We rent show robots to events and build them in our own workshop. We need a small tracked robot with a light-dot face and a gripper that bites guests in fun.

1. We build 20 a year. Parts and outside work should cost at most €450 a robot, tooling included.
2. It works indoors and dry, on 750 mm tables and level floors. It drives at 0.12 to 0.2 m/s and crosses a 3 mm edge in both directions.
3. With everything fitted it is at most 190 mm long, 115 mm wide and 165 mm high, and weighs at most 400 g. Our transport cases set this.
4. It runs on rechargeable AA cells (IEC HR6, up to 14.5 x 50.5 mm), which our crews already carry. One set lasts 2 hours and is changed without tools.
5. An operator steers it by radio. One switch stops every drive.
6. It bites by itself when a hand comes close to the jaws, also while driving. The jaws open at least 60 mm at the tips, shut within 0.2 s, and press a finger with no more than 5 N.
7. It picks up and carries a 20 g sweet that stands 25 mm high on the table.
8. The face shows simple expressions in two colours, readable from 4 m by standing adults (eyes at 1.6 m).
9. It survives a 150 mm drop on to one track, counted as 80 N on one drive sprocket, and a 20 N push on the top edge of the face.
10. Guests should see its boards and coloured wires. It wears a cloth ornament that changes without tools.
11. Crews swap any motor or board at the venue with hand tools and no soldering iron.
12. Our workshop has a lathe, a mill, several kinds of 3D printer, a laser cutter and an electronics bench. Outside firms do sheet metal, casting, moulding, circuit boards, springs and rubber.

The designer's answer:

**What guests and tables do to it**

At about 3.4 N of weight, the 80 N drop load is a jolt of some 24 g. That jolt also loads the battery door and the gripper. The other cases are the push on the face, a blocked bite, and a sweet held far ahead of the tracks.

**Power and tracks**

1. **Four AA cells lie side by side in the belly.**
   - I count 0.8 A in use, so 2000 mAh / 0.8 A = 2.5 h.
   - Three cells give 3.6 V and 63 rpm at the motors, or 0.118 m/s, which is too slow.
   - Five cells need 5 x 14.8 = 74 mm, but the belts leave only 69.4 mm between them.

2. **The tracks are a stock set.** It has silicone belts 14.6 mm wide, 35 mm sprockets and 48 mm centres. A belt mould at perhaps €3,000 would add €150 to each of a year's 20 robots, a third of the price aim. The width over the belts is 98.6 mm.

3. **Each track has an N20 gearmotor of 150:1.**
   - One turn moves the belt about 112 mm, so 84 rpm at 4.8 V gives 0.16 m/s. A 75:1 gearbox would give 0.31 m/s.
   - At 400 g and a friction of 0.9 a track slips at 0.9 x 1.96 N x 18 mm = 32 mN m. The motor is rated at 98 mN m.
   - In the drop, 80 N acts 5.7 mm from the start of the shaft's flat: 456 N mm / 2.0 mm³ = 228 MPa. I don't know the shaft's grade of steel, so the motor's maker has to confirm that it yields well above this. The gearbox's plain bushes are the only bearings and are the weaker point.

4. **The motors lie in front and the cells behind.** The reverse would move the centre of mass (106 x 25 - 20 x 48) / 347 = 4.9 mm towards the front axle. As built it lies an estimated 17.5 mm behind that axle. A 20 g sweet at the tips tips the robot with 0.2 N x 101 mm = 20 N mm, against 3.4 N x 17.5 mm = 60 N mm.

**One body between the belts**

5. **The tub is printed in PA12.** It joins battery bay, motor channel, idler bosses and board bosses. Moulding it fails on price as the belts do. Aluminium at the same walls would weigh about 2.7 times as much and use up most of the spare mass. The motors drop in from above, and two M1.6 screws hold each to a 1.7 mm end wall. The deck clears them by 0.3 mm, so it carries no wheel load.

6. **Two acrylic sheets close the top.** A 1.5 mm deck shuts the battery leads into their grooves. A 3 mm front plate carries the gripper. Both are laser-cut, with no tooling. Six bosses pass through the deck, the front two through the plate as well. They end 0.7 mm above the plate, so the driver board rests on the bosses alone.

**A face that reads at 4 m**

7. **The display is a 60 mm matrix of 8 x 8 dots in red and green.** Its 7.62 mm pitch spans 6.5 arcminutes at 4 m, and I want at least 5. A 38 mm matrix with a pitch near 4.8 mm gives 4.1.

8. **It leans back 10 degrees.** Eyes at 1.6 m look down on it at about 11 degrees from 4 m when it stands on a table.

9. **Its bracket is folded from 2 mm aluminium 5052-H32.** The push bends the two 12 mm posts, at their lower screw holes, with 20 N x 47 mm / 12.3 mm³ = 77 MPa. Printed nylon of that section would break. Each front foot screw takes about 20 x 58 / (2 x 16) = 36 N.

**A bite that is quick but weak**

10. **One 9 g servo drives both fingers through teeth at their roots.** A second servo would add 0.7 A at stall to a 2 A peak, and the battery plug is rated at 2 A.
    - Holding 20 g at the tips with a friction of 0.6 needs 0.17 N a pad, or 2 x 0.17 N x 68 mm = 23 mN m. The servo gives 50 steadily.
    - If one jaw takes the whole 150 mN m stall torque at its rear edge, it presses 0.15 / 0.048 = 3.1 N. Fresh cells raise the torque as they raise the speed, to 0.15 x 0.2 / 0.16 = 0.19 N m, and the press to 4.0 N. A standard servo of 0.4 N m would press 8 N.

11. **The servo hangs below the fingers.** This puts the jaws' lower edges 17 mm above the table, low enough to grip the sweet. There is no lift, which would need a second servo, so a sweet on the table is slid along and not raised. With its ears on top of the front plate they would be at 27 mm and miss it. The price is a servo floor only 3.5 mm above the table. To pick the sweet up, a second 9 g servo must raise the whole gripper, while the controller keeps the total draw within the battery plug's 2 A. Its mass has to fit into the 400 g, and its holding current into the 2 hours.

12. **The fingers are printed PETG.** The follower runs on a turned brass bush. The jaws are 2 mm PET with 1 mm rubber pads, held by tape so that they can be replaced.

13. **An infrared distance sensor triggers the bite.** It switches at 100 mm, about 28 mm ahead of the open jaws. A passive heat sensor would be upset by the robot's own driving.

**Boards and wires in view**

14. **Two boards are stacked 12 mm apart, without a shell.**
    - The lower one holds the main switch, low-voltage cut-off and motor bridge. The upper one holds the controller.
    - Motors, battery, servo, sensor and display all have plugs. The battery plug has four ways, and the servo and receiver plugs have different blanked ways, so they can't be swapped.
    - Three rainbow ribbons loop up behind the face. The bow's elastic band grips them, so it changes by hand.

**Making, for 20 robots a year**

- Nylon powder printing: tub, battery door, gripper base, finger cover, face seats. They need no tooling, and their pockets must be open so that powder falls out.
- Filament printing: both fingers, flat on the bed. The follower's pivot hole is reamed.
- Laser cutting: deck, front plate, jaws, pads, receiver tape. These stay flat.
- Laser and brake: display bracket, with both posts on one bend line.
- Turning: pivot bush, in one chucking.
- Circuit boards: driver, controller and carrier, from a board supplier.
- Bought: tracks, motors, servo, matrix, sensor, radio set, cells, contacts, plugs and fasteners.

**Assembly**

1. Fit the tub's inserts, contacts, fuse, pull ribbon and idler nuts.
2. Screw in the motors, then fit deck and front plate.
3. Fit the driver board with six standoffs, and plug in motors and battery.
4. Fit idlers and drive sprockets, and stretch on the belts.
5. Fit sensor and servo to the gripper base, and screw it under the front plate.
6. Fit jaws, pads and tape to both fingers. Screw the horn into the driven finger and set it on the servo, then mesh the follower and fit its bush. Screw the finger cover over both with four screws.
7. Add the controller with its two rear screws.
8. Set the face on its dowelled seats and drive four screws.
9. Plug in the leads, tie on the bow, insert the cells and slide on the door.

For service, the face comes off with four screws, the finger cover with four and the gripper base with two. A motor takes longest, as the face, both boards, the front plate, the deck, and the track's belt and drive sprocket have to come off first.

**Check against the brief**

| Need | Verdict |
|---|---|
| Price | Not costed; parts and outside work have to be priced against the €450 before release. Stock tracks, laser-cut sheets and the absence of moulds serve it |
| Speed | 0.13 to 0.2 m/s from flat to fresh cells, unloaded; to be tested under load |
| 3 mm edge | Forwards up it or backwards down it: not shown, as the 3.5 - 3 = 0.5 mm under the servo has to cover belt sag, motor play and print tolerance; to be measured. Forwards down it, or backwards up it: missed, as the nose dips and the servo touches the table. The gripper must ride raised while driving; how high has to be worked out with a sweet in the jaws, which deepens the dip |
| Size | Met as drawn: 172 mm long (limit 190), about 102 wide with the aerial loop (115), about 146 high with the ribbons (165); the gripper lift has to fit into what is left |
| Mass | Estimated at 347 to 372 g without the gripper lift; to be weighed with it |
| Run time | 2.5 h calculated without the gripper lift; to be tested with it |
| Cell change without tools | Met: the door unlatches by hand and a ribbon draws the cells out. The largest, 14.5 x 50.5 mm, fit the 14.8 mm pitch and leave each spring 4.3 mm |
| Radio steering | To be tested |
| One stop switch | Met: off cuts the supply to both motors and the servo |
| Bite by itself | To be tested; the beam passes close under the right jaw and over an aerial loop |
| Jaw opening | Met: about 75 mm at the tips, for 60 asked |
| Shutting time | 33 degrees at 500 degrees/s = 0.07 s; to be tested with the jaws' inertia |
| Bite force | Met at stall on fresh cells: 4.0 N at the jaws, with the blow as they shut to be tested, and 4.2 N where an arm leaves its cover; missed for a toddler's finger that is thin enough to enter the cover's 7.5 mm gaps, which must be closed as described below |
| 20 g sweet | Picking up: missed, as there is no lift. Carrying one that is put between the jaws: grip calculated at twice the need; to be tested |
| Face at 4 m | To be tested in hall light |
| Drop and push | To be tested |
| Open works, ornament | Met: no shell hides the boards and wires, and the bow is tied on by hand |
| Venue repair | Motors, servo and boards unplug; to be tried by a crew |

**A pinch I don't accept**

Open finger teeth would pinch with 0.19 / 0.0081 = 23 N, and one arm alone would press with more than 5 N out to 0.19 / 5 = 38 mm from its pivot. A floor on the gripper base and a 1.5 mm nylon cover on its four posts therefore enclose the teeth and both arms out to 45 mm from their pivots, where one arm presses 0.19 / 0.045 = 4.2 N. The slot for the arms is 6 + 2 x 0.7 = 7.4 mm high and the gap at the back 7.5 mm, too low for a child's finger of 8.6 mm. A toddler's finger can be thinner than these gaps, so this pinch stays open: the arms must become thinner and the cover sit lower, with a lip to shut the back. Until then crews keep toddlers away from the jaws. The gripper lift must not press a finger with more than 5 N either, under the gripper or at its hinge.

**Weak spots I accept**

- A ramp steeper than 5 degrees touches the servo.
- The gearboxes are unsealed and have only plain bushes, which I accept only if they pass the drop test.

**To the buyer**

The model that follows doesn't have the gripper lift yet. This holds up its release: without the lift it can't pick up the sweet or cross the edge both ways. A toddler's finger can still reach the finger teeth, which pinch with 23 N. That holds it up too, until the arms and cover are changed to keep such a finger out. With any robot built before that, your crews must keep toddlers away from the jaws.

design.py (build123d, millimetres) builds the pieces and their assembly, and ends with product, the parts list, where each made piece names the folder of its shop programs. Its other words: bodies: what moves as one, the first standing still; joins: how the copies of a body hold; joints: a tree, each at 0 in the pose drawn; holds_by: the pair that keeps a setting, or hand, or load; flexible: thin and springy; stops: copies that meet at the end of a range; couples: gears, screws, belts and cables; rolls: how it runs on the floor; cables: drawn only; order: each copy with the way it comes from, and how far; show: about six seconds of the product at work; along: threaded on before the wire is fixed; in_place: wound, tied or threaded where it sits; yearly: how many are made in a year; spec: the ratings, loads, sizes and flows of such a product; drives: what moves each axis; tools: tool points with their payload. Part 1 of 3:

FILE: design.py
"""A tracked robot with an LED face and a biting gripper. It faces -y; +x is its left side."""
import math

from build123d import *


UP = (Align.CENTER, Align.CENTER, Align.MIN)
DOWN = (Align.CENTER, Align.CENTER, Align.MAX)
SIDES = (1, -1)  # left, right

# Tracks: a stock set of two 22-tooth belts and four 35 mm sprockets
WHEELBASE = 48
TRACK_X = 42  # middle of each belt
BELT_W = 14.6
BELT_T = 2
SPROCKET_R = 17.5
BELT_CENTRES, BELT_R = WHEELBASE - 0.8, SPROCKET_R - 0.3  # as moulded: 1.7% short, for about 1.7 N in each run
SPROCKET_TEETH = 12
BELT_TEETH = 22
BAR_H, BAR_ROOT, BAR_TIP = 1.7, 4.2, 2.4  # driving bars across the belt
LUG_H, LUG_ROOT, LUG_TIP, LUG_W = 3.4, 5.4, 1.6, 3  # guide lugs at both ends of each bar
TREAD_STRAIGHT, TREAD_ROUND, TREAD_W, TREAD_DEEP = 24, 30, 0.8, 0.3  # grooves on each run and round each end
RIM_W, RIM_BORE_R, ROOT_R = 8, 12, 15.2
GAP_ROOT, GAP_TIP = 2.9, 5.4
RING_R, RING_BORE_R = 13.5, 11.5
WEB_Z, WEB_T = 3, 1.8
HUB_TOP = 6
PEG_W, PEG_H = 3, 2.5
DRIVE_HUB_D, DRIVE_HUB_Z = 8, -3
SLIT_W, SLIT_L = 0.7, 8  # lets the hub spring on to its shaft
IDLER_HUB_D, IDLER_BORE, IDLER_PLAY = 10.5, 4.3, 0.15
AXLE_Z = SPROCKET_R + BELT_T
DRIVE_Y, IDLER_Y = -WHEELBASE / 2, WHEELBASE / 2

# N20 gearmotor
MOTOR_W, MOTOR_H, GEARBOX_L, CAN_L = 12, 10, 9, 15
SHAFT_D, SHAFT_FLAT, SHAFT_L, MOTOR_BOSS_D = 3, 2.5, 10, 4
MOTOR_TAG_X, MOTOR_TAG_L = 4, 3
MOTOR_FACE_X, MOTOR_WALL, MOTOR_GAP = 35.3, 1.7, 0.3  # its face is screwed to the tub's end wall, which keeps the screws' tips off the gears; the deck clears it
MOTOR_SCREWS, MOTOR_THREAD_L, MOTOR_SCREW_HOLE = [(s * 4.5, 0) for s in SIDES], 1.5, 1.8  # M1.6

# Idler axle: shoulder screw 4 x 6, M3
SHOULDER_D, SHOULDER_L, SHOULDER_THREAD, SHOULDER_HEAD_D, SHOULDER_HEAD_H = 4, 6, 7, 7, 3
SHOULDER_X = 39.4
WASHER_T = 0.5
IDLER_BOSS_W, IDLER_NUT_X = 9.6, 36.9

# AA cells (IEC HR6) and their contacts
CELL_D, CELL_L, CELL_PITCH, CELL_Z = 14.3, 50.3, 14.8, 15
CONTACT_T, CONTACT_H, BUTTON_H, SPRING_H = 0.5, 11, 1, 4.5
CONTACT_W, CONTACT_SLOT = 11.2, 0.8
SPRING_PRESS = 0.3  # each spring is 9 high when free and presses with about 4 N; it is drawn this far into its cell
TAG_W, TAG_TOP = 2.4, 24.3  # the tags end under the deck
CELL_X = [(k - 1.5) * CELL_PITCH for k in range(4)]
PLUS_AT_REAR, MINUS_AT_REAR = CELL_X[::-2], CELL_X[::2]  # the pack's ends first
RAIL_T, BUTTON_GATE, SPRING_GATE = 2, 6.4, 9  # the rails stand 0.5 proud of the buttons, and only a plus pip passes their gate
FUSE_L, FUSE_BODY_L, FUSE_H, FUSE_T, FUSE_TAB_T = 18, 11, 2.8, 0.8, 0.15  # strap PTC between the two middle cells
PULL_W, PULL_T, PULL_R, PULL_TAIL = 10, 0.15, 3, 30  # ribbon that draws the cells out
SIGN_L, SIGN_W, SIGN_DEEP, SIGN_X, SIGN_Y = 4, 0.9, 0.5, 4, 20.5  # polarity marks in the roof, outboard of each cell's axis: clear of the leads' grooves and the deck's boss

# Chassis tub
WALL, TUB_W, TUB_BOTTOM, ROOF_T = 2, 64, 6, 2.3
FIT = 0.15  # play on each side of a bought part in a printed pocket
GRIP = 0.03  # interference on each side of a part that is pressed in
MOTOR_FLOOR = AXLE_Z - MOTOR_H / 2
TUB_TOP = MOTOR_FLOOR + MOTOR_H + MOTOR_GAP
ROOF_Z = TUB_TOP - ROOF_T
CHANNEL_W = MOTOR_W + 2 * FIT + 2 * WALL
CHANNEL_X = MOTOR_FACE_X + MOTOR_WALL
BAY_W = 4 * CELL_PITCH
BAY_L = 2 * CONTACT_T + BUTTON_H + CELL_L + SPRING_H
BAY_FRONT = DRIVE_Y + CHANNEL_W / 2
BAY_REAR = BAY_FRONT + BAY_L
BAY_Y = BAY_FRONT + BAY_L / 2
TUB_REAR = BAY_REAR + WALL
SADDLE_Y = (BAY_Y - 16, BAY_Y + 16)
EAR_X, EAR_Y, EAR_R, EAR_T = 26, -36, 4.5, 5
EARS = [(s * EAR_X, EAR_Y) for s in SIDES]
STACK_FRONT, STACK_MIDDLE, STACK_REAR = ([(s * CELL_PITCH, y) for s in SIDES] for y in (-11, 5, 34))
FOOT_SCREWS = STACK_FRONT + STACK_MIDDLE
STACK = FOOT_SCREWS + STACK_REAR
BOSS_D, BOSS_PLAY = 7, 0.2  # six bosses locate the deck and the front plate, and carry the driver board
DECK_SCREW = (0, STACK_REAR[0][1])
INSERT_D, INSERT_L = 3.5, 4  # M2.5
SCREW_HOLE = 2.8  # clearance for M2.5
WELL_Z, WELL_W, WELL_L, FUSE_WELL = 21.2, 6, 5, (21, 3.2)  # room to solder the leads and the fuse to the tags
GROOVE_W, GROOVE_DEEP, GROOVE_R, GROOVE_X = 1.6, 1.5, 4.5, 0.7  # the battery leads lie in the roof, shut in by the deck
DOOR_T, HOOK_W, HOOK_Z, HOOK_T, HOOK_L, LEAD_IN = 1.5, 4, 7.6, 1.3, 2.1, 0.5
LATCH_W, LATCH_L, LATCH_BARB, HOOK_PLAY = 8, 18, 0.8, 0.2
GUIDE_L, GUIDE_T, GUIDE_H, GUIDE_LEAD_IN = 12, 1.6, 2.5, 0.8
THUMB_W, THUMB_PITCH, THUMB_RIBS, THUMB_DEEP, ARROW = 18, 2.4, 5, 0.6, 6

# Deck and blue front plate
DECK_T, PLATE_T = 1.5, 3
DECK_TOP = TUB_TOP + DECK_T
PLATE_TOP = DECK_TOP + PLATE_T
PLATE_W, PLATE_FRONT, PLATE_REAR, PLATE_R = 60, -56, -17, 6
NOTCH_W, NOTCH_Y, NOTCH_R = 42, -46, 3
MOTOR_SLOT = (17, 10)  # way for the motor leads
LEAD_SLOT, LEAD_SLOT_Y = (21, 8), -38.5  # way for the servo, sensor and aerial leads
TONGUE_W = 13
DECK_GRID = (28, 10, 3, 3)  # spare mounting holes

# Boards
BOARD_T, BOARD_HOLE, BOARD_R = 1.6, 2.7, 2
STANDOFF_L, STANDOFF_STUD, STANDOFF_RELIEF, STANDOFF_DEEP, STANDOFF_FLATS = 12, 6, 0.7, 5, 5
DRIVER_W, DRIVER_FRONT, DRIVER_REAR = 62, -16, 43
CONTROLLER_W, CONTROLLER_L, CONTROLLER_FRONT = 53.4, 68.6, -26
CARRIER_W = 56
DRIVER_GAP = 0.7  # the board seats on the bosses alone, clear of the front plate's tongues with any stock acrylic
DRIVER_Z = PLATE_TOP + DRIVER_GAP
CONTROLLER_Z = DRIVER_Z + BOARD_T + STANDOFF_L
CONTROLLER_TOP = CONTROLLER_Z + BOARD_T

# Connectors: JST PH at 2 mm pitch, headers at 2.54 mm
PH_PITCH, PH_ENDS, PH_T, PH_H, PH_WALL, PH_FLOOR, PH_MATED, PH_HOLE = 2, 3.9, 4.5, 6, 0.6, 1.5, 8, 0.75
PITCH, HEADER_HOLE, SOCKET_H, JUMPER_H, TAIL = 2.54, 1, 8.5, 14, 3
LOW_SOCKET_H, STACK_WAYS, BATTERY_WAYS = 3, 10, 4  # the battery plug is wider than the motors' and the sensor's
RECEIVER_KEYS, SERVO_KEYS = (2, 5), (3, 4)  # ways that are blocked in the socket and have no pin in the plug
RIBBON_PITCH, LEAD_D, BATTERY_LEAD_D, AERIAL_D = 1.27, 1.1, 1.3, 0.8
SWITCH_L, SWITCH_W, SWITCH_H, SWITCH_TRAVEL, SWITCH_PEG_X = 8.6, 4.5, 4.4, 2, 4.1
RECEIVER = (14.4, 27.8, 3.5)
RECEIVER_AT, TAPE_T = (-4.8, 24), 1

# Face
LEAN = 10
FACE_Y, FACE_Z = -28, 79
MATRIX_W, MATRIX_T, MATRIX_RIM, MATRIX_RECESS = 60, 6.5, 1.5, 2
DOT_PITCH, DOT_D, DOT_T = 7.62, 5, 2
MATRIX_ROWS_APART = 45.72
SCOWL = [(0, 0), (0, 7), (1, 1), (1, 6), (2, 1), (2, 2), (2, 5), (2, 6), (5, 2), (5, 3), (5, 4), (5, 5), (6, 1), (6, 6)]  # row and column of the dots that are lit
CARRIER_BACK = MATRIX_T - MATRIX_RECESS + LOW_SOCKET_H + BOARD_T  # behind the face
CARRIER_HOLES = [(s * 24.5, v) for s in SIDES for v in (-19, 19)]
BRACKET_T, BRACKET_R, POST_W, POST_TOP = 2, 2, 12, 24
FOOT_W, FOOT_STEP, FOOT_REAR, BEND_RELIEF = 38, -13.2, 9.2, 0.5
SEAT_W, SEAT_H, DOWEL_D, DOWEL_HOLE, DOWEL_H, DOWEL_PITCH = 7, 3, 2, 2.2, 1.5, 5  # two seats under the foot, with leads between them
SEAT_SPAN = STACK_MIDDLE[0][1] - STACK_FRONT[0][1]
SEATS = [(x, y + SEAT_SPAN / 2) for x, y in STACK_FRONT]
DOWELS = [(x, y + s * DOWEL_PITCH / 2) for x, y in SEATS for s in SIDES]
BRACKET_Z = CONTROLLER_TOP + SEAT_H
SIN_LEAN, COS_LEAN = math.sin(math.radians(LEAN)), math.cos(math.radians(LEAN))
BEND_Z = BRACKET_Z + BRACKET_T + BRACKET_R  # the bend's axis
BEND_Y = FACE_Y + (CARRIER_BACK + BRACKET_T + BRACKET_R + (BEND_Z - FACE_Z) * SIN_LEAN) / COS_LEAN
BEND_V = (BEND_Y - FACE_Y) * SIN_LEAN + (BEND_Z - FACE_Z) * COS_LEAN  # its height up the face

SERVO_L, SERVO_W, SERVO_EARS, SERVO_EAR_T, SERVO_HOLES = 22.8, 12.2, 32.3, 2.5, 27.8
SERVO_UP, SERVO_DOWN, SERVO_AXIS = 6.8, 15.9, 6.1
COLLAR_D, COLLAR_H, SPLINE_D, SPLINE_H, SPLINE_TEETH = 11.6, 4, 4.8, 3, 21
HORN_HUB_D, HORN_HUB_H, HORN_T, HORN_L, HORN_ROOT, HORN_TIP = 7, 3.7, 1.5, 13.5, 5.6, 3.6
HORN_ANGLE, HORN_SCREW_R = -45, 10.5
LABEL, LABEL_T = (19.6, 14.4), 0.1
SERVO_Z = 19.4  # underside of its ears; its floor clears a 3 mm edge
SERVO_LEAD_Z = SERVO_Z - SERVO_DOWN + 4

# Gripper
PIVOT_X, PIVOT_Y = 8.2, -57
MODULE, GEAR_TEETH, BACKLASH = 1.25, 13, 0.15
FINGER_Z, FINGER_T = 30.6, 5
TIP_X, TIP_W, TIP_Y, TIP_L = -5, 4.6, -37.5, 10  # the straight end, from the pivot
ARM = [(0, 6), (7, 4.5), (11, 2), (12, -2), (11.2, -9), (12, -18), (9.5, -19), (TIP_X + TIP_W, TIP_Y), (TIP_X + TIP_W, TIP_Y - TIP_L),
       (TIP_X, TIP_Y - TIP_L), (TIP_X, TIP_Y + 1), (4, -18), (3.5, -10), (3, -5)]
JAW_T, JAW_R, JAW_Y, JAW_DROP, JAW_NOTCH, JAW_NOTCH_L = 2, 10.5, -58, 5, 4.5, 9
JAW_X = TIP_X + TIP_W / 2  # middle of its sheet
PAD_T = 1
TANG_Y, TANG_FLOOR, TANG_PLAY, TANG_LEAD_IN = TIP_Y - 1, 1, 0.1, 0.3  # the tang lies in a channel of the finger
RIB_Y, RIB_L, RIB_H = TANG_Y - 3, 2, 1.2  # and hooks over a rib across it
SLEEVE_T, SLEEVE_L = 0.5, TIP_L
BUSH_D, BUSH_BORE, BUSH_FLANGE_D, BUSH_FLANGE_T, BUSH_PLAY = 3.95, 2.2, 5.5, 0.6, 0.15
PIVOT_HOLE = 4  # reamed
BRIDGE_D, BRIDGE_TOP = 10, FINGER_Z - BUSH_PLAY
BUSH_L = FINGER_T + 2 * BUSH_PLAY
OPEN, TOUCH = 30, -3  # the pads meet at TOUCH
SHUT = TOUCH - 1.6  # the servo is sent further, to take up the teeth's backlash and press the pads
SERVO_X = PIVOT_X + SERVO_AXIS - SERVO_L / 2  # middle of its case
SERVO_SCREWS = [(SERVO_X + s * SERVO_HOLES / 2, PIVOT_Y) for s in SIDES]
CRADLE_L, CRADLE_W = 35, 16.5
BASE_SCREWS = [(s * 16.5, -37) for s in SIDES]
BASE_ARM_W, BASE_T, CRADLE_T, CROSSBAR_W = 9, 5, 5, 7.5
BASE_Z = DECK_TOP - BASE_T
EYE_X, EYE_Y, TUCK_X, TUCK_Y, TUCK_DEEP = (6.5, 9), -36, (10, 13), -46.5, 4  # where the aerials pass and end

# Guard round the fingers' teeth and arms: a floor on the gripper base, and a cover
GUARD_R, GUARD_X, GUARD_T, GUARD_PLAY = 45, 33.5, 1.5, 0.7  # beyond GUARD_R from its pivot, one arm presses less than 5 N
GUARD_FLOOR_REAR, COVER_REAR = PLATE_FRONT - 0.6, -45.5
GUARD_RIM_TOP = FINGER_Z - SLEEVE_T - GUARD_PLAY  # the slot from here to the cover is too low for a child's finger, but not for a toddler's
COVER_Z = FINGER_Z + FINGER_T + SLEEVE_T + GUARD_PLAY
GUARD_POST_D, GUARD_SCREWS = 5, [(s * 30.5, y) for s in SIDES for y in (-60, -82)]  # outboard of the open arms

# Infrared distance sensor: it looks ahead past the servo and under the right jaw
SENSOR_X, SENSOR_Y, SENSOR_Z = -15.2, -37.5, 14.5  # middle of its head, on the board's front face
SENSOR_HEAD, SENSOR_BOARD, SENSOR_SHIFT, SENSOR_HOLE_X, SENSOR_LENSES = (13.6, 7, 8), (21, 9, 1), 2.7, 10.2, 7
SENSOR_LUG_T, SENSOR_LUG_RIM = 4, 1.5

# Bow: each leaf as rows of upper edge, lower edge, thickness and pleat, in the bow's own plane
BOW_AT, BOW_LEAN = (0, 12, 108), 20
BAND_W, BAND_D, BAND_H = 15, 13.5, 5.5
BUNDLE_Z = -5  # middle of the ribbons, behind the leaves
LEAVES = [
    (1.2, [((-3, 2.2), (-3, -2.2), 2.6, 0.2), ((-15, 7.5), (-13, -5), 4.5, 1.5), ((-26, 10.5), (-25, -8.5), 5, 1.1), ((-36, 10.5), (-37, -9.5), 1.6, 0.3)]),
    (0, [((-6, 1), (-4, -2), 1.6, 0.1), ((-16, -3), (-7.5, -14), 3, 1.2), ((-27, -8), (-14, -21), 3, 0.9), ((-34.5, -15.5), (-21, -25), 1.2, 0.3)]),
    (0, [((1.5, 2), (5, -1), 1.6, 0.1), ((1.5, 12), (14, 2), 3, 1.4), ((5, 18), (23, 4), 3, 1), ((8.5, 21.5), (30, 8), 1.2, 0.3)]),
    (1.2, [((3, 2.2), (3, -2.2), 2.6, 0.2), ((13, 6), (12, -8), 4.5, 1.5), ((23, 7), (21, -12.5), 5, 1.1), ((32.5, 5), (30.5, -15), 1.6, 0.3)]),
]

# Standard screws (ISO 7045: head diameter and height) and nuts (ISO 4032: flats and height; ISO 10511: height over the nylon ring)
PAN_HEAD = {1.6: (3.2, 1.3), 2: (4, 1.6), 2.5: (5, 2.1)}
NUT = {1.6: (3.2, 1.3), 2.5: (5, 2), 3: (5.5, 2.4)}
LOCK_NUT_H = {2.5: 2.75, 3: 4}

# Where the connectors sit on their boards; the pins of each run along its x, and a side-entry mouth faces its -y
TOP, UNDER = Pos(0, 0, BOARD_T), Rot(0, 180, 0)
MOTOR_SOCKETS = [Pos(s * 24, DRIVER_FRONT + 6.5) * TOP for s in SIDES]
BATTERY_SOCKET = Pos(0, DRIVER_FRONT + 6.5) * TOP
SWITCH_AT = Pos(5, DRIVER_REAR - 2.5) * TOP * Rot(0, 0, 180)
STACK_PINS = Pos(23.5, 13) * Rot(0, 0, 90)
STACK_HEADER, STACK_SOCKET = STACK_PINS * TOP, STACK_PINS * Rot(180, 0, 0)
SIDE_SOCKETS = [Pos(-24, y) * TOP * Rot(0, 0, 90) for y in (23, -2.5)]  # receiver, servo
SENSOR_SOCKET = Pos(4, CONTROLLER_FRONT + 6.5) * UNDER
RIBBON_SOCKETS = [Pos(12, y) * TOP for y in (27.5, 21, 14.5)]  # rows, red, green
CARRIER_SOCKETS = [Pos(3, v) * UNDER for v in (16, 9, 2)]
MATRIX_SOCKETS = [Pos(0, s * MATRIX_ROWS_APART / 2) * TOP for s in SIDES]

DRIVER = Pos(0, 0, DRIVER_Z)
CONTROLLER = Pos(0, 0, CONTROLLER_Z)
FACE = Pos(0, FACE_Y, FACE_Z) * Rot(90 - LEAN, 0, 0)  # z points out of the face
CARRIER = FACE * Pos(0, 0, -CARRIER_BACK)
BOW = Pos(*BOW_AT) * Rot(90 - BOW_LEAN, 0, 0)
SERVO = Pos(PIVOT_X, PIVOT_Y, SERVO_Z)
SENSOR = Pos(SENSOR_X, SENSOR_Y, SENSOR_Z) * Rot(90, 0, 0)  # z points ahead
PH_TOP_ENTRY = Pos(0, -0.55, 0)
PH_SIDE_ENTRY = Pos(0, -0.25, PH_T / 2) * Rot(90, 0, 0)


def row(n, pitch):
    return [((k - (n - 1) / 2) * pitch, 0) for k in range(n)]


def pins(place, n, pitch):
    """Where a connector's pins go through its board, pin 1 first."""
    return [tuple((place * Pos(*p)).position)[:2] for p in row(n, pitch)]


def outboard(side, x, y):
    """A place on an axle, with z pointing out of that side and y up."""
    return Plane((side * x, y, AXLE_Z), x_dir=(0, side, 0), z_dir=(side, 0, 0)).location


def polar(r, degrees):
    return r * math.cos(math.radians(degrees)), r * math.sin(math.radians(degrees))


# ---------------------------------------------------------------- chassis

def deck_outline():
    with BuildSketch() as outline:
        with Locations((0, (BAY_FRONT + TUB_REAR) / 2)):
            Rectangle(TUB_W, TUB_REAR - BAY_FRONT)
        with Locations((0, DRIVE_Y)):
            Rectangle(2 * CHANNEL_X, CHANNEL_W)
        fillet(outline.vertices(), 1)
        with Locations(*[(x, y + EAR_R / 2) for x, y in EARS]):
            SlotCenterToCenter(EAR_R, 2 * EAR_R, rotation=90)
    return outline.sketch


def insert_holes(places, z, depth):
    """Holes for M2.5 heat-set inserts, with room for the screws' ends below."""
    with BuildPart() as holes:
        with Locations(*[(x, y, z) for x, y in places]):
            Cylinder(INSERT_D / 2 - GRIP, INSERT_L + 0.3, align=DOWN)
            Cone(INSERT_D / 2 - GRIP, INSERT_D / 2 + 0.3, 0.3, align=DOWN)
            Cylinder(SCREW_HOLE / 2, depth, align=DOWN)
    return holes.part


def groove_corners(side):
    """A battery lead's way, from its tag to the room between the motors."""
    return [(side * CELL_X[-1], BAY_REAR - 2), (side * CELL_X[-1], SADDLE_Y[1]), (side * GROOVE_X, SADDLE_Y[1]), (side * GROOVE_X, BAY_FRONT - WALL - 1)]


def saddle_sketch(width, depth):
    with BuildSketch() as saddle:
        with Locations((0, ROOF_Z)):
            Rectangle(width, depth, align=(Align.CENTER, Align.MAX))
        with Locations(*[(x, CELL_Z) for x in CELL_X]):
            Circle(CELL_D / 2 + FIT, mode=Mode.SUBTRACT)
    return saddle.sketch


def make_chassis_tub():
    plates = [(s * CELL_PITCH, BAY_FRONT, 1, CELL_PITCH + CONTACT_W) for s in SIDES] + [(x, BAY_REAR, -1, CONTACT_W) for x in CELL_X]
    pluses = [(x, 1) for x in PLUS_AT_REAR] + [(x, -1) for x in MINUS_AT_REAR]  # each cell, and the way that its plus end points
    hook_slots = [(s * CELL_PITCH, y, HOOK_Z + HOOK_T / 2) for s in SIDES for y in (BAY_FRONT, TUB_REAR)]
    with BuildPart() as tub:
        with BuildSketch(Plane.XY.offset(TUB_BOTTOM)):
            with Locations((0, BAY_Y)):
                RectangleRounded(TUB_W, BAY_L + 2 * WALL, 1)
        extrude(amount=TUB_TOP - TUB_BOTTOM)
        with BuildSketch(Plane.XY.offset(TUB_TOP)):  # motor channel
            with Locations((0, DRIVE_Y)):
                RectangleRounded(2 * CHANNEL_X, CHANNEL_W, 1)
        extrude(amount=MOTOR_FLOOR - WALL - TUB_TOP)
        with BuildSketch(Plane.XY.offset(TUB_TOP)):  # ears for the front screws
            with Locations(*[(x, y + EAR_R / 2) for x, y in EARS]):
                SlotCenterToCenter(EAR_R, 2 * EAR_R, rotation=90)
        extrude(amount=-EAR_T)
        with Locations((0, IDLER_Y, TUB_TOP)):  # idler bosses
            Box(2 * (SHOULDER_X - WASHER_T), IDLER_BOSS_W, 2 * (TUB_TOP - AXLE_Z), align=DOWN)
        with Locations(*[(x, y, TUB_TOP) for x, y in STACK]):
            Cylinder(BOSS_D / 2, DRIVER_Z - TUB_TOP, align=UP)
        chamfer(tub.edges().group_by(Axis.Z)[-1], LEAD_IN)

        with Locations((0, BAY_Y, ROOF_Z)):  # battery bay, open below
            Box(BAY_W, BAY_L, ROOF_Z, align=DOWN, mode=Mode.SUBTRACT)
        with BuildSketch(*[Plane.XZ.offset(-y) for y in SADDLE_Y]):
            add(saddle_sketch(BAY_W, 4.5))
        extrude(amount=WALL / 2, both=True)
        with BuildSketch(Plane.XZ.offset(-DECK_SCREW[1])):  # boss for the deck's insert, between the middle cells
            add(saddle_sketch(CELL_PITCH, ROOF_T))
        extrude(amount=BOSS_D / 2, both=True)
        with Locations(*[(0, y, CELL_Z - CONTACT_H / 2) for y in (BAY_FRONT + RAIL_T / 2, BAY_REAR - RAIL_T / 2)]):  # rails for the contacts
            Box(BAY_W, RAIL_T, ROOF_Z - CELL_Z + CONTACT_H / 2, align=UP)
        for x, y, way, width in plates:
            with Locations((x, y + way * CONTACT_SLOT / 2, CELL_Z)):
                Box(width + 2 * FIT, CONTACT_SLOT, CONTACT_H, mode=Mode.SUBTRACT)
        for x, way in pluses:
            for end, gate in ((way, BUTTON_GATE), (-way, SPRING_GATE)):
                with Locations((x, BAY_Y + end * (BAY_L - RAIL_T) / 2, CELL_Z)):
                    Box(gate, RAIL_T, CONTACT_H, mode=Mode.SUBTRACT)
        with BuildSketch(Plane.XY.offset(ROOF_Z)):  # polarity marks
            with Locations(*[(x + math.copysign(SIGN_X, x), BAY_Y + s * SIGN_Y) for x in CELL_X for s in SIDES]):
                Rectangle(SIGN_W, SIGN_L)
            with Locations(*[(x + math.copysign(SIGN_X, x), BAY_Y + way * SIGN_Y) for x, way in pluses]):
                Rectangle(SIGN_L, SIGN_W)
        extrude(amount=SIGN_DEEP, mode=Mode.SUBTRACT)
        with BuildSketch(Plane.XY.offset(ROOF_Z)):  # windows over the cells
            with Locations(*[(x, BAY_Y) for x in CELL_X]):
                SlotOverall(26, 5, rotation=90)
        extrude(amount=ROOF_T, mode=Mode.SUBTRACT)
        with Locations(*hook_slots):  # slots for the door's hooks, flared at their mouths
            Box(HOOK_W + 2 * HOOK_PLAY, WALL, HOOK_T + 2 * HOOK_PLAY, align=(Align.CENTER, Align.MAX, Align.CENTER), mode=Mode.SUBTRACT)
        for place in hook_slots:
            with BuildSketch(Plane(place, x_dir=(1, 0, 0), z_dir=(0, -1, 0))):
                Rectangle(HOOK_W + 2 * (HOOK_PLAY + LEAD_IN), HOOK_T + 2 * (HOOK_PLAY + LEAD_IN))
            extrude(amount=LEAD_IN, taper=45, mode=Mode.SUBTRACT)

        with Locations(*[(x, BAY_REAR - CONTACT_SLOT / 2, CELL_Z) for x in CELL_X]):  # ways for the solder tags
            Box(TAG_W + 1, CONTACT_SLOT, TUB_TOP - CELL_Z, align=UP, mode=Mode.SUBTRACT)
        with BuildSketch(Plane.XY.offset(WELL_Z)):
            with Locations(*[(x, BAY_REAR) for x in CELL_X[::3]]):
                Rectangle(WELL_W, WELL_L, align=(Align.CENTER, Align.MAX))
            with Locations((0, BAY_REAR)):
                Rectangle(*FUSE_WELL, align=(Align.CENTER, Align.MAX))
        extrude(amount=TUB_TOP - WELL_Z, mode=Mode.SUBTRACT)
        for side in SIDES:
            with BuildSketch(Plane.XY.offset(TUB_TOP - GROOVE_DEEP)):
                with BuildLine():
                    FilletPolyline(*groove_corners(side), radius=GROOVE_R)
                    offset(amount=GROOVE_W / 2)
                make_face()
            extrude(amount=GROOVE_DEEP, dir=(0, 0, 1), mode=Mode.SUBTRACT)

        with BuildSketch(Plane.YZ):  # motor pocket: N20 gearbox, 12 x 10
            with Locations((DRIVE_Y, MOTOR_FLOOR)):
                Rectangle(MOTOR_W + 2 * FIT, TUB_TOP - MOTOR_FLOOR, align=(Align.CENTER, Align.MIN))
            with Locations((DRIVE_Y, TUB_TOP)):
                Trapezoid(MOTOR_W + 2 * (FIT + LEAD_IN), LEAD_IN, 45, rotation=180, align=(Align.CENTER, Align.MIN))
        extrude(amount=MOTOR_FACE_X, both=True, mode=Mode.SUBTRACT)
        with BuildSketch(Plane.YZ):  # notches for the shafts, and holes for the motors' screws
            with Locations((DRIVE_Y, AXLE_Z + MOTOR_H / 2)):
                SlotCenterToCenter(MOTOR_H, MOTOR_BOSS_D + 2 * FIT, rotation=90)
            with Locations(*[(DRIVE_Y + u, AXLE_Z) for u, _ in MOTOR_SCREWS]):
                Circle(MOTOR_SCREW_HOLE / 2)
        extrude(amount=CHANNEL_X, both=True, mode=Mode.SUBTRACT)
        with Locations(*[(s * (MOTOR_FACE_X - GEARBOX_L - CAN_L - FIT - WALL / 2), DRIVE_Y, MOTOR_FLOOR) for s in SIDES]):
            Box(WALL, MOTOR_W + 2 * FIT, 2.2, align=UP)  # stops behind the motors

        add(insert_holes(STACK, DRIVER_Z, STANDOFF_STUD - BOARD_T + 1), mode=Mode.SUBTRACT)
        add(insert_holes([*EARS, DECK_SCREW], TUB_TOP, EAR_T), mode=Mode.SUBTRACT)
        for side in SIDES:
            with Locations(outboard(side, SHOULDER_X, IDLER_Y)):
                Cylinder(1.6, SHOULDER_THREAD + 1, align=DOWN, mode=Mode.SUBTRACT)
            with BuildSketch(Plane(outboard(side, IDLER_NUT_X, IDLER_Y))):  # the nut drops in from above
                RegularPolygon(NUT[3][0] / 2 + FIT, 6, major_radius=False, rotation=90)
                Rectangle(NUT[3][0] + 2 * FIT, MOTOR_H, align=(Align.CENTER, Align.MIN))
            extrude(amount=-LOCK_NUT_H[3] - 2 * FIT, mode=Mode.SUBTRACT)
    return tub.part


def make_battery_door():
    """Guided by the side walls, it slides forward on to four hooks, and its latch springs up inside the rear wall."""
    root, guide_x = TUB_REAR - LATCH_L, BAY_W / 2 - HOOK_PLAY
    with BuildPart() as hook:
        Box(HOOK_W, HOOK_L, HOOK_T, align=(Align.CENTER, Align.MAX, Align.MIN))
        chamfer(hook.edges().group_by(Axis.Y)[0].sort_by(Axis.Z)[:3], LEAD_IN)
    with BuildPart() as door:
        with BuildSketch(Plane.XY.offset(TUB_BOTTOM)):
            with Locations((0, BAY_Y + WALL / 2)):
                RectangleRounded(TUB_W, BAY_L + 3 * WALL, 1.5)
            with Locations(*[(s * (LATCH_W + 1) / 2, root + LATCH_L) for s in SIDES]):
                SlotOverall(2 * LATCH_L, 1, rotation=90, mode=Mode.SUBTRACT)
        extrude(amount=-DOOR_T)
        for y in (BAY_FRONT + FIT, TUB_REAR + FIT):
            with Locations(*[(s * CELL_PITCH, y, TUB_BOTTOM) for s in SIDES]):
                Box(HOOK_W, WALL - FIT, HOOK_Z + HOOK_T - TUB_BOTTOM, align=(Align.CENTER, Align.MIN, Align.MIN))
            with Locations(*[(s * CELL_PITCH, y, HOOK_Z) for s in SIDES]):
                add(hook.part)
        with BuildSketch(Plane.YZ):
            with Locations((BAY_REAR - 0.05, TUB_BOTTOM)):
                Polygon((0, 0), (-0.9, LATCH_BARB), (-1.4, LATCH_BARB), (-3.4, 0), align=None)
        extrude(amount=LATCH_W / 2 - 1, both=True)
        with BuildSketch(*[Plane.XZ.offset(-y) for y in SADDLE_Y]):  # side guides
            with Locations((guide_x, TUB_BOTTOM)):
                Polygon((0, 0), (0, GUIDE_H - GUIDE_LEAD_IN), (-GUIDE_LEAD_IN, GUIDE_H), (-GUIDE_T, GUIDE_H), (-GUIDE_T, 0), align=None)
        mirror(extrude(amount=GUIDE_L / 2, both=True), about=Plane.YZ)
        with Locations(*[(x, y, TUB_BOTTOM) for x in CELL_X for y in (BAY_Y - 16, BAY_Y + 10)]):  # pads under the cells
            Box(5, WALL, CELL_Z - CELL_D / 2 - FIT - TUB_BOTTOM, align=UP)
        with BuildSketch(Plane.XY.offset(TUB_BOTTOM - DOOR_T)):  # ribs for the thumb, and an arrow the way that it opens
            with Locations(*[(0, root - (k + 1) * THUMB_PITCH) for k in range(THUMB_RIBS)]):
                SlotOverall(THUMB_W, THUMB_PITCH / 2)
            with Locations((0, root - THUMB_RIBS * THUMB_PITCH - ARROW)):
                RegularPolygon(ARROW / 2, 3, rotation=90)
        extrude(amount=THUMB_DEEP, mode=Mode.SUBTRACT)
    return door.part


def deck_sketch():
    with BuildSketch() as deck:
        add(deck_outline())
        with Locations(*STACK):
            Circle(BOSS_D / 2 + BOSS_PLAY, mode=Mode.SUBTRACT)
        with Locations(*EARS, DECK_SCREW):
            Circle(SCREW_HOLE / 2, mode=Mode.SUBTRACT)
        with Locations((0, BAY_Y)):
            with GridLocations(*DECK_GRID):
                Circle(SCREW_HOLE / 2, mode=Mode.SUBTRACT)
        with Locations((0, DRIVE_Y)):
            RectangleRounded(*MOTOR_SLOT, 3, mode=Mode.SUBTRACT)
    return deck.sketch


def make_deck():
    with BuildPart() as deck:
        extrude(deck_sketch(), DECK_T)
    return deck.part


def front_plate_sketch():
    with BuildSketch() as plate:
        with Locations((0, (PLATE_FRONT + PLATE_REAR) / 2)):
            Rectangle(PLATE_W, PLATE_REAR - PLATE_FRONT)
        fillet(plate.vertices().group_by(Axis.Y)[0], PLATE_R)
        with Locations(*[(x, (y + PLATE_REAR) / 2) for x, y in STACK_FRONT]):  # tongues that lie round the front bosses, under the driver board
            SlotCenterToCenter(STACK_FRONT[0][1] - PLATE_REAR, TONGUE_W, rotation=90)
        with Locations(*STACK_FRONT):
            Circle(BOSS_D / 2 + BOSS_PLAY, mode=Mode.SUBTRACT)
        with Locations((0, PLATE_FRONT)):
            RectangleRounded(NOTCH_W, 2 * (NOTCH_Y - PLATE_FRONT), NOTCH_R, mode=Mode.SUBTRACT)
        with Locations((0, DRIVE_Y)):
            RectangleRounded(*MOTOR_SLOT, 3, mode=Mode.SUBTRACT)
        with Locations((0, LEAD_SLOT_Y)):
            RectangleRounded(*LEAD_SLOT, 2, mode=Mode.SUBTRACT)
        with Locations(*EARS, *BASE_SCREWS):
            Circle(SCREW_HOLE / 2, mode=Mode.SUBTRACT)
    return plate.sketch


def make_front_plate():
    with BuildPart() as plate:
        extrude(front_plate_sketch(), PLATE_T)
    return plate.part


# ---------------------------------------------------------------- tracks

def round_the_belt(radius, on_straight, on_round):
    """Places along the belt at that radius, each with its y pointing inward."""
    places = []
    for turn in (0, 180):
        places += [Rot(0, 0, turn) * Pos(BELT_CENTRES * (k / on_straight - 0.5), -radius) for k in range(on_straight)]
        places += [Rot(0, 0, turn) * Pos(BELT_CENTRES / 2, 0) * Rot(0, 0, 180 * k / on_round) * Pos(0, -radius) for k in range(on_round)]
    return places


def make_track_belt():
    teeth = round_the_belt(BELT_R, (BELT_TEETH - SPROCKET_TEETH) // 2, SPROCKET_TEETH // 2)
    tooth = lambda root, tip, high: [(-root / 2, -0.5), (root / 2, -0.5), (root / 2, 0), (tip / 2, high), (-tip / 2, high), (-root / 2, 0)]
    with BuildPart() as belt:
        with BuildSketch():
            SlotCenterToCenter(BELT_CENTRES, 2 * AXLE_Z)
            SlotCenterToCenter(BELT_CENTRES, 2 * BELT_R, mode=Mode.SUBTRACT)
            with Locations(*teeth):
                Polygon(*tooth(BAR_ROOT, BAR_TIP, BAR_H), align=None)
            with Locations(*round_the_belt(AXLE_Z, TREAD_STRAIGHT, TREAD_ROUND)):
                Rectangle(TREAD_W, 2 * TREAD_DEEP, mode=Mode.SUBTRACT)
        extrude(amount=BELT_W / 2, both=True)
        for z in (-BELT_W / 2, BELT_W / 2 - LUG_W):
            with BuildSketch(Plane.XY.offset(z)):
                with Locations(*teeth):
                    Polygon(*tooth(LUG_ROOT, LUG_TIP, LUG_H), align=None)
            extrude(amount=LUG_W)
    return belt.part


def sprocket_wheel():
    """Toothed rim, outer ring, web and crown of pegs; z points outboard from the middle of the belt."""
    face = BELT_W / 2
    with BuildPart() as wheel:
        with BuildSketch(Plane.XZ):
            Polygon((0, WEB_Z), (RIM_BORE_R, WEB_Z), (RIM_BORE_R, -RIM_W / 2), (SPROCKET_R - 0.6, -RIM_W / 2), (SPROCKET_R, 0.6 - RIM_W / 2), (SPROCKET_R, RIM_W / 2 - 1.5),
                    (SPROCKET_R - 1.5, RIM_W / 2), (RING_R, RIM_W / 2), (RING_R, face - 0.4), (RING_R - 0.4, face), (RING_BORE_R + 0.4, face), (RING_BORE_R, face - 0.4),
                    (RING_BORE_R - 0.5, WEB_Z + WEB_T), (0, WEB_Z + WEB_T), align=None)
        revolve(axis=Axis.Z)
        with BuildSketch():
            with PolarLocations(0, SPROCKET_TEETH):
                Polygon((ROOT_R, -GAP_ROOT / 2), (SPROCKET_R, -GAP_TIP / 2), (SPROCKET_R, GAP_TIP / 2), (ROOT_R, GAP_ROOT / 2), align=None)
        extrude(amount=RIM_W / 2, both=True, mode=Mode.SUBTRACT)
        with BuildSketch(Plane.XY.offset(-RIM_W / 2)):
            with PolarLocations(RIM_BORE_R + PEG_W / 2, SPROCKET_TEETH, 180 / SPROCKET_TEETH):
                Rectangle(PEG_W, PEG_W)
        extrude(amount=-PEG_H)
    return wheel.part


def make_drive_sprocket():
    """Its slit hub is pushed on to the motor's D shaft."""
    with BuildPart() as sprocket:
        add(sprocket_wheel())
        with Locations((0, 0, DRIVE_HUB_Z)):
            Cylinder(DRIVE_HUB_D / 2, HUB_TOP - DRIVE_HUB_Z, align=UP)
        with BuildSketch():  # N20 D shaft, 3 mm, 2.5 over the flat
            Circle(SHAFT_D / 2 - GRIP)
            with Locations((0, SHAFT_FLAT - GRIP)):
                Rectangle(2 * SHAFT_D, SHAFT_D, mode=Mode.SUBTRACT)
            with Locations((0, -SLIT_L / 2)):
                SlotOverall(SLIT_L, SLIT_W, rotation=90)
        extrude(amount=BELT_W, both=True, mode=Mode.SUBTRACT)
        with Locations((0, 0, DRIVE_HUB_Z)):
            Cone(SHAFT_D / 2 + 0.4, SHAFT_FLAT - SHAFT_D / 2 - 0.1, 1, align=UP, mode=Mode.SUBTRACT)
    return sprocket.part


IDLER_HUB_Z = SHOULDER_X - TRACK_X + IDLER_PLAY
IDLER_HUB_L = SHOULDER_L - 2 * IDLER_PLAY


def make_idler_sprocket():
    with BuildPart() as sprocket:
        add(sprocket_wheel())
        with Locations((0, 0, IDLER_HUB_Z)):
            Cylinder(IDLER_HUB_D / 2, HUB_TOP - IDLER_HUB_Z, align=UP)
        with Locations((0, 0, HUB_TOP)):
            CounterBoreHole(IDLER_BORE / 2, SHOULDER_HEAD_D / 2 + 0.5, HUB_TOP - IDLER_HUB_Z - IDLER_HUB_L)
        chamfer(sprocket.edges().filter_by(GeomType.CIRCLE).filter_by(lambda e: abs(e.radius - IDLER_BORE / 2) < 0.01), 0.3)
    return sprocket.part


# ---------------------------------------------------------------- gripper

def gear_sector(angles):
    """A finger's root, with involute teeth (20 degrees) at those angles."""
    pitch_r = MODULE * GEAR_TEETH / 2
    base_r, tip_r, root_r = pitch_r * math.cos(math.radians(20)), pitch_r + MODULE, pitch_r - 1.25 * MODULE
    involute = lambda r: math.tan(math.acos(base_r / r)) - math.acos(base_r / r)
    half = lambda r: math.degrees((math.pi * MODULE / 2 - BACKLASH / 2) / (2 * pitch_r) + involute(pitch_r) - involute(r))
    radii = [base_r + (tip_r - base_r) * k / 4 for k in range(5)]
    with BuildSketch() as tooth:
        with BuildLine():
            low = Spline(*[polar(r, -half(r)) for r in radii])
            high = Spline(*[polar(r, half(r)) for r in radii])
            ThreePointArc(low @ 1, (tip_r, 0), high @ 1)
            Polyline(high @ 0, polar(root_r - 0.5, half(base_r)), polar(root_r - 0.5, -half(base_r)), low @ 0)
        make_face()
    with BuildSketch() as sector:
        Circle(root_r)
        with Locations(*[Rot(0, 0, a) for a in angles]):
            add(tooth.sketch)
    return sector.sketch


def finger_sketch(side):
    """Seen from above, about its pivot. The follower's teeth stand half a pitch round."""
    step = 360 / GEAR_TEETH
    angles = [180 + k * step for k in range(-3, 5)] if side > 0 else [(k + 0.5) * step for k in range(-4, 4)]
    with BuildSketch() as arm:
        Polygon(*[(side * x, y) for x, y in ARM[::-side]], align=None)
        fillet(arm.vertices().filter_by(lambda v: v.Y > -12 and abs(v.X) > 6), 4)
    with BuildSketch() as finger:
        add(arm.sketch)
        add(gear_sector(angles))
    return finger.sketch


def horn_sketch(play=0.0):
    with BuildSketch() as horn:
        Polygon((0, -HORN_ROOT / 2 - play), (HORN_L, -HORN_TIP / 2 - play), (HORN_L, HORN_TIP / 2 + play), (0, HORN_ROOT / 2 + play), align=None)
        with Locations((HORN_L, 0)):
            Circle(HORN_TIP / 2 + play)
    return horn.sketch.rotate(Axis.Z, HORN_ANGLE)


HORN_TOP = SERVO_UP + COLLAR_H + SPLINE_H + 1.2  # above the servo's ears
HORN_SEAT = SERVO_Z + HORN_TOP - HORN_T - FINGER_Z  # floor of the finger's recess


def finger_blank(side):
    """A finger with the channel for its jaw, which drops in from above."""
    width = JAW_T + 2 * TANG_PLAY
    with BuildPart() as finger:
        extrude(finger_sketch(side), FINGER_T)
        with BuildSketch(Plane.XZ.offset(-TANG_Y - TANG_PLAY)):
            with Locations((side * JAW_X, TANG_FLOOR)):
                Rectangle(width, FINGER_T, align=(Align.CENTER, Align.MIN))
            with Locations((side * JAW_X, FINGER_T)):
                Trapezoid(width + 2 * TANG_LEAD_IN, TANG_LEAD_IN, 45, rotation=180, align=(Align.CENTER, Align.MIN))
        extrude(amount=TIP_L, mode=Mode.SUBTRACT)
        with Locations((side * JAW_X, RIB_Y, TANG_FLOOR)):
            Box(width, RIB_L, RIB_H, align=UP)
    return finger.part


def make_driven_finger():
    with BuildPart() as finger:
        add(finger_blank(1))
        with BuildSketch(Plane.XY.offset(HORN_SEAT)):  # recess for the servo's horn
            add(horn_sketch(FIT))
        extrude(amount=FINGER_T, mode=Mode.SUBTRACT)
        with BuildSketch():
            Circle(HORN_HUB_D / 2 + FIT)
            with Locations(polar(HORN_SCREW_R, HORN_ANGLE)):
                Circle(1)
        extrude(amount=FINGER_T, mode=Mode.SUBTRACT)
    return finger.part


def make_follower_finger():
    with BuildPart() as finger:
        add(finger_blank(-1))
        Cylinder(PIVOT_HOLE / 2, FINGER_T, align=UP, mode=Mode.SUBTRACT)
        chamfer(finger.edges().filter_by(GeomType.CIRCLE).filter_by(lambda e: abs(e.radius - PIVOT_HOLE / 2) < 0.01), 0.3)
    return finger.part


def make_pivot_bush():
    with BuildPart() as bush:
        with BuildSketch(Plane.XZ):
            Polygon((BUSH_BORE / 2, 0), (BUSH_D / 2 - 0.2, 0), (BUSH_D / 2, 0.2), (BUSH_D / 2, BUSH_L), (BUSH_FLANGE_D / 2, BUSH_L),
                    (BUSH_FLANGE_D / 2, BUSH_L + BUSH_FLANGE_T), (BUSH_BORE / 2, BUSH_L + BUSH_FLANGE_T), align=None)
        revolve(axis=Axis.Z)
    return bush.part


def claw_sketch():
    """x runs back along the finger from its pivot, y up from its middle."""
    with BuildSketch() as claw:
        with Locations((JAW_Y, -JAW_DROP)):
            Ellipse(JAW_R - 0.5, JAW_R + 0.5)
        with Locations((JAW_Y - JAW_R, -JAW_DROP)):
            SlotOverall(2 * JAW_NOTCH_L, JAW_NOTCH, mode=Mode.SUBTRACT)
        fillet(claw.vertices().filter_by(lambda v: v.X < JAW_Y - JAW_R / 2), 1)
    return claw.sketch


def jaw_sketch():
    """The claw, and its tang with a notch for the finger's rib."""
    floor = TANG_FLOOR - FINGER_T / 2
    with BuildSketch() as jaw:
        add(claw_sketch())
        with Locations((TANG_Y, floor)):
            Rectangle(TANG_Y - JAW_Y - 3, FINGER_T - TANG_FLOOR, align=(Align.MAX, Align.MIN))
        with Locations((RIB_Y, floor)):
            RectangleRounded(RIB_L + 2 * TANG_PLAY, 2 * (RIB_H + TANG_LEAD_IN), TANG_LEAD_IN, mode=Mode.SUBTRACT)
    return jaw.sketch


def make_jaw():
    with BuildPart() as jaw:
        extrude(jaw_sketch(), JAW_T)
    return jaw.part


def make_jaw_pad():
    with BuildPart() as pad:
        extrude(claw_sketch(), PAD_T)
    return pad.part


def guard_sketch(rear, inset=0.0):
    """Seen from above: all that the arms sweep, out to GUARD_R from their pivots."""
    with BuildSketch() as guard:
        with Locations(*[(s * PIVOT_X, PIVOT_Y) for s in SIDES]):
            Circle(GUARD_R - inset)
        with Locations((0, rear - inset)):
            Rectangle(2 * (GUARD_X - inset), 2 * GUARD_R, align=(Align.CENTER, Align.MAX), mode=Mode.INTERSECT)
        fillet(guard.vertices().group_by(Axis.Y)[-1], 3)
    return guard.sketch


def make_finger_cover():
    """It lies over the fingers' teeth and arms, on the posts of the gripper base."""
    with BuildPart() as cover:
        with BuildSketch():
            add(guard_sketch(COVER_REAR))
            with Locations(*GUARD_SCREWS):
                Circle(1.1, mode=Mode.SUBTRACT)
            with Locations((-PIVOT_X, PIVOT_Y)):  # way for the pivot screw's head
                Circle(2.5, mode=Mode.SUBTRACT)
        extrude(amount=GUARD_T)
    return cover.part


def make_gripper_base():
    """Cradle that the servo hangs under, bridge for the follower's pivot, floor under the arms, and a lug for the sensor. The cradle's back fits the front plate's notch."""
    seat, case_top, servo_back = SERVO_Z + SERVO_EAR_T, SERVO_Z + SERVO_UP + 0.3, PIVOT_Y + SERVO_W / 2 + 0.25
    top = seat + CRADLE_T
    with BuildPart() as base:
        with BuildSketch(Plane.XY.offset(seat)):
            with Locations((0, NOTCH_Y - FIT)):
                RectangleRounded(NOTCH_W - 2 * FIT, NOTCH_Y - PIVOT_Y, NOTCH_R, align=(Align.CENTER, Align.MAX))
            with Locations((SERVO_X, PIVOT_Y)):
                RectangleRounded(CRADLE_L, CRADLE_W, 2)
        extrude(amount=CRADLE_T)
        chamfer(base.edges().group_by(Axis.Z)[-1], LEAD_IN)
        with BuildSketch(Plane.XY.offset(BASE_Z)):
            with Locations((0, servo_back)):
                RectangleRounded(2 * BASE_SCREWS[0][0] + BASE_ARM_W, CROSSBAR_W, 2, align=(Align.CENTER, Align.MIN))
            with Locations(*[(x, (y + NOTCH_Y) / 2) for x, y in BASE_SCREWS]):
                SlotCenterToCenter(BASE_SCREWS[0][1] - NOTCH_Y, BASE_ARM_W, rotation=90)
            with Locations((EYE_X[1], EYE_Y)):  # eyes for the aerials; a knot above each keeps a pull off the receiver
                RectangleRounded(9, 4, 1)
            with Locations(*[(x, EYE_Y) for x in EYE_X]):
                Circle(0.75, mode=Mode.SUBTRACT)
        extrude(amount=BASE_T)
        with BuildSketch(Plane.XY.offset(top - GUARD_T)):  # floor under the arms
            add(guard_sketch(GUARD_FLOOR_REAR))
        extrude(amount=GUARD_T)
        with BuildSketch(Plane.XY.offset(top)):  # its rim, open towards the servo
            add(guard_sketch(GUARD_FLOOR_REAR))
            add(guard_sketch(GUARD_FLOOR_REAR, GUARD_T), mode=Mode.SUBTRACT)
            with Locations((0, GUARD_FLOOR_REAR)):
                Rectangle(NOTCH_W, 4 * GUARD_T, mode=Mode.SUBTRACT)
        extrude(amount=GUARD_RIM_TOP - top)
        with Locations(*[(x, y, COVER_Z) for x, y in GUARD_SCREWS]):  # posts for the finger cover
            Cylinder(GUARD_POST_D / 2, COVER_Z - top + GUARD_T, align=DOWN)
            Cylinder(0.8, 6.5, align=DOWN, mode=Mode.SUBTRACT)
        with Locations((SERVO_X, PIVOT_Y, seat)):  # window for a 9 g servo's case
            Box(SERVO_L + 0.5, SERVO_W + 0.5, CRADLE_T, align=UP, mode=Mode.SUBTRACT)
        with BuildSketch(Plane.XY.offset(case_top)):
            with Locations((-PIVOT_X, PIVOT_Y)):
                RectangleRounded(BRIDGE_D + 1, SERVO_W + 3, 2)
        extrude(amount=top + 1.5 - case_top)
        with Locations((-PIVOT_X, PIVOT_Y, top)):
            Cylinder(BRIDGE_D / 2, BRIDGE_TOP - top, align=UP)
        with Locations((-PIVOT_X, PIVOT_Y, BRIDGE_TOP)):  # for an M2 insert
            Cylinder(1.5 - GRIP, 3.4, align=DOWN, mode=Mode.SUBTRACT)
            Cylinder(BUSH_BORE / 2, 4.6, align=DOWN, mode=Mode.SUBTRACT)
        with Locations(*[(x, y, seat) for x, y in SERVO_SCREWS]):
            Cylinder(0.8, CRADLE_T, align=UP, mode=Mode.SUBTRACT)
        with BuildSketch(Plane(SENSOR)):  # the sensor's head goes through the lug from behind
            with Locations((SENSOR_SHIFT, 0)):
                RectangleRounded(SENSOR_BOARD[0] + SENSOR_LUG_RIM, SENSOR_HEAD[1] + 2 * SENSOR_LUG_RIM, 1)
            with Locations((BASE_SCREWS[1][0] - SENSOR_X, 0)):  # neck up to the right arm
                Rectangle(BASE_ARM_W - 2, BASE_Z - SENSOR_Z, align=(Align.CENTER, Align.MIN))
            Rectangle(SENSOR_HEAD[0] + 2 * FIT, SENSOR_HEAD[1] + 2 * FIT, mode=Mode.SUBTRACT)
            with Locations((SENSOR_HOLE_X, 0)):
                Circle(0.8, mode=Mode.SUBTRACT)
        extrude(amount=SENSOR_LUG_T)
        add(insert_holes(BASE_SCREWS, DECK_TOP, BASE_T + 1), mode=Mode.SUBTRACT)
        with Locations(*[(x, TUCK_Y, BASE_Z) for x in TUCK_X]):  # the aerials' ends tuck in here
            Cylinder(0.6, TUCK_DEEP, align=UP, mode=Mode.SUBTRACT)
    return base.part


# ---------------------------------------------------------------- face and boards

def make_display_bracket():
    """Its foot lies on z = 0; two posts lean back behind the carrier board."""
    centre = Vector(BEND_Y, BEND_Z - BRACKET_Z)
    up, front = Vector(SIN_LEAN, COS_LEAN), Vector(-COS_LEAN, SIN_LEAN)
    inner, outer, post = BRACKET_R, BRACKET_R + BRACKET_T, up * (POST_TOP - BEND_V)
    back_face = Plane(Pos(0, 0, -BRACKET_Z) * CARRIER)
    with BuildPart() as bracket:
        with BuildSketch(Plane.YZ):
            with BuildLine():
                Polyline(centre + front * outer, centre + front * outer + post, centre + front * inner + post, centre + front * inner)
                RadiusArc(centre + front * inner, (BEND_Y, BRACKET_T), -inner)
                Polyline((BEND_Y, BRACKET_T), (FOOT_STEP, BRACKET_T), (FOOT_STEP, 0), (BEND_Y, 0))
                RadiusArc((BEND_Y, 0), centre + front * outer, outer)
            make_face()
        extrude(amount=MATRIX_W / 2, both=True)
        fillet(bracket.edges().filter_by(Axis.Z).group_by(Axis.Y)[-1], 2)
        with BuildSketch():
            with Locations((0, FOOT_REAR)):
                RectangleRounded(FOOT_W, FOOT_REAR - BEND_Y - 2, 2, align=(Align.CENTER, Align.MAX))
            with Locations(*FOOT_SCREWS):
                Circle(SCREW_HOLE / 2, mode=Mode.SUBTRACT)
            with Locations(*DOWELS):
                Circle(DOWEL_HOLE / 2, mode=Mode.SUBTRACT)
        extrude(amount=BRACKET_T)
        with Locations((0, BEND_Y + BEND_RELIEF, 0)):
            Box(MATRIX_W - 2 * POST_W, MATRIX_W / 2, BRACKET_T, align=(Align.CENTER, Align.MAX, Align.MIN), mode=Mode.SUBTRACT)
        with Locations((0, 0, BRACKET_T)):
            Box(MATRIX_W - 2 * POST_W, 2 * MATRIX_W, 2 * MATRIX_W, align=UP, mode=Mode.SUBTRACT)
        with BuildSketch(back_face):
            with Locations(*CARRIER_HOLES):
                Circle(SCREW_HOLE / 2)
        extrude(amount=-BRACKET_T, mode=Mode.SUBTRACT)
    return bracket.part


def make_face_seat():
    """A bar between the controller and the bracket's foot, with two dowels into each."""
    with BuildPart() as seat:
        with BuildSketch():
            SlotCenterToCenter(SEAT_SPAN, SEAT_W, rotation=90)
            with GridLocations(0, SEAT_SPAN, 1, 2):
                Circle(SCREW_HOLE / 2, mode=Mode.SUBTRACT)
        extrude(amount=SEAT_H)
        with Locations((0, 0, SEAT_H / 2)):
            with GridLocations(0, DOWEL_PITCH, 1, 2):
                Cylinder(DOWEL_D / 2, SEAT_H + 2 * DOWEL_H)
        ends = seat.edges().group_by(Axis.Z)
        chamfer(ends[0] + ends[-1], 0.3)
    return seat.part


def bare_board(width, front, rear, screws, holes):
    with BuildPart() as board:
        with BuildSketch():
            with Locations((0, (front + rear) / 2)):
                RectangleRounded(width, rear - front, BOARD_R)
            for d, places in [(BOARD_HOLE, screws), *holes]:
                with Locations(*places):
                    Circle(d / 2, mode=Mode.SUBTRACT)
        extrude(amount=BOARD_T)
    return board.part


def make_driver_board():
    return bare_board(DRIVER_W, DRIVER_FRONT, DRIVER_REAR, STACK, [
        *[(PH_HOLE, pins(place, 2, PH_PITCH)) for place in MOTOR_SOCKETS], (PH_HOLE, pins(BATTERY_SOCKET, BATTERY_WAYS, PH_PITCH)),
        (HEADER_HOLE, pins(STACK_HEADER, STACK_WAYS, PITCH)), (0.9, pins(SWITCH_AT, 3, SWITCH_TRAVEL)), (1.5, pins(SWITCH_AT, 2, 2 * SWITCH_PEG_X))])

def make_controller_board():
    return bare_board(CONTROLLER_W, CONTROLLER_FRONT, CONTROLLER_FRONT + CONTROLLER_L, STACK, [
        *[(PH_HOLE, pins(place, 8, PH_PITCH)) for place in RIBBON_SOCKETS], (PH_HOLE, pins(SENSOR_SOCKET, 3, PH_PITCH)),
        *[(HEADER_HOLE, pins(place, 8, PITCH)) for place in SIDE_SOCKETS], (HEADER_HOLE, pins(STACK_SOCKET, STACK_WAYS, PITCH)), (DOWEL_HOLE, DOWELS)])


def make_carrier_board():
    return bare_board(CARRIER_W, -CARRIER_W / 2, CARRIER_W / 2, CARRIER_HOLES, [
        *[(PH_HOLE, pins(place, 8, PH_PITCH)) for place in CARRIER_SOCKETS], *[(HEADER_HOLE, pins(place, 12, PITCH)) for place in MATRIX_SOCKETS]])


def tape_sketch():
    with BuildSketch() as tape:
        RectangleRounded(RECEIVER[0] - 1, RECEIVER[1] - 6, 1)
    return tape.sketch


def make_receiver_pad():
    with BuildPart() as pad:
        extrude(tape_sketch(), TAPE_T)
    return pad.part


# ---------------------------------------------------------------- bought parts

def dots(lit):
    return [((c - 3.5) * DOT_PITCH, (3.5 - r) * DOT_PITCH) for r in range(8) for c in range(8) if ((r, c) in SCOWL) == lit]


def make_matrix_body():
    with BuildPart() as body:
        Box(MATRIX_W, MATRIX_W, MATRIX_T, align=DOWN)
        with Locations(*dots(True), *dots(False)):
            Cylinder(DOT_D / 2, DOT_T, align=DOWN, mode=Mode.SUBTRACT)
        with Locations((0, 0, -MATRIX_T)):
            Box(MATRIX_W - 2 * MATRIX_RIM, MATRIX_W - 2 * MATRIX_RIM, MATRIX_RECESS, align=UP, mode=Mode.SUBTRACT)
        with Locations((0, 0, MATRIX_RECESS - MATRIX_T)):
            with GridLocations(PITCH, MATRIX_ROWS_APART, 12, 2):
                Cylinder(0.25, LOW_SOCKET_H - 0.5, align=DOWN)
    return body.part


def make_matrix_dots(lit):
    with BuildPart() as lenses:
        with Locations(*dots(lit)):
            Cylinder(DOT_D / 2, DOT_T, align=DOWN)
    return lenses.part


def leaf_section(forward, upper, lower, thick, pleat):
    """A flattened loop of cloth from edge to edge, with a pleat down its middle."""
    a, b = Vector(*upper, forward), Vector(*lower, forward)
    across = [0.5 - 0.5 * math.cos(math.pi * k / 10) for k in range(11)]
    height = lambda u, side: side * thick * math.sqrt(u * (1 - u)) - pleat * math.cos(4 * math.pi * u) * math.sin(math.pi * u)
    return Face(Wire([Edge.make_spline([a + (b - a) * u + Vector(0, 0, height(u, side)) for u in across[::side]], parameters=list(range(11))) for side in SIDES]))


def make_bow():
    """Four pleated leaves, gathered in a band that goes round the ribbon cables."""
    with BuildPart() as bow:
        with BuildSketch(Plane.XZ):
            with Locations((0, 3 - BAND_D / 2)):
                RectangleRounded(BAND_W, BAND_D, 3.5)
        extrude(amount=BAND_H / 2, both=True)
        fillet(bow.edges().filter_by(lambda e: abs(abs(e.center().Y) - BAND_H / 2) < 0.01), 1)
        for forward, rows in LEAVES:
            loft([leaf_section(forward, *leaf_row) for leaf_row in rows])
        with BuildSketch(Plane.XZ):
            with Locations((0, BUNDLE_Z)):
                RectangleRounded(8 * RIBBON_PITCH, 6 * RIBBON_PITCH, 0.6)
        extrude(amount=BAND_H, both=True, mode=Mode.SUBTRACT)
    return bow.part
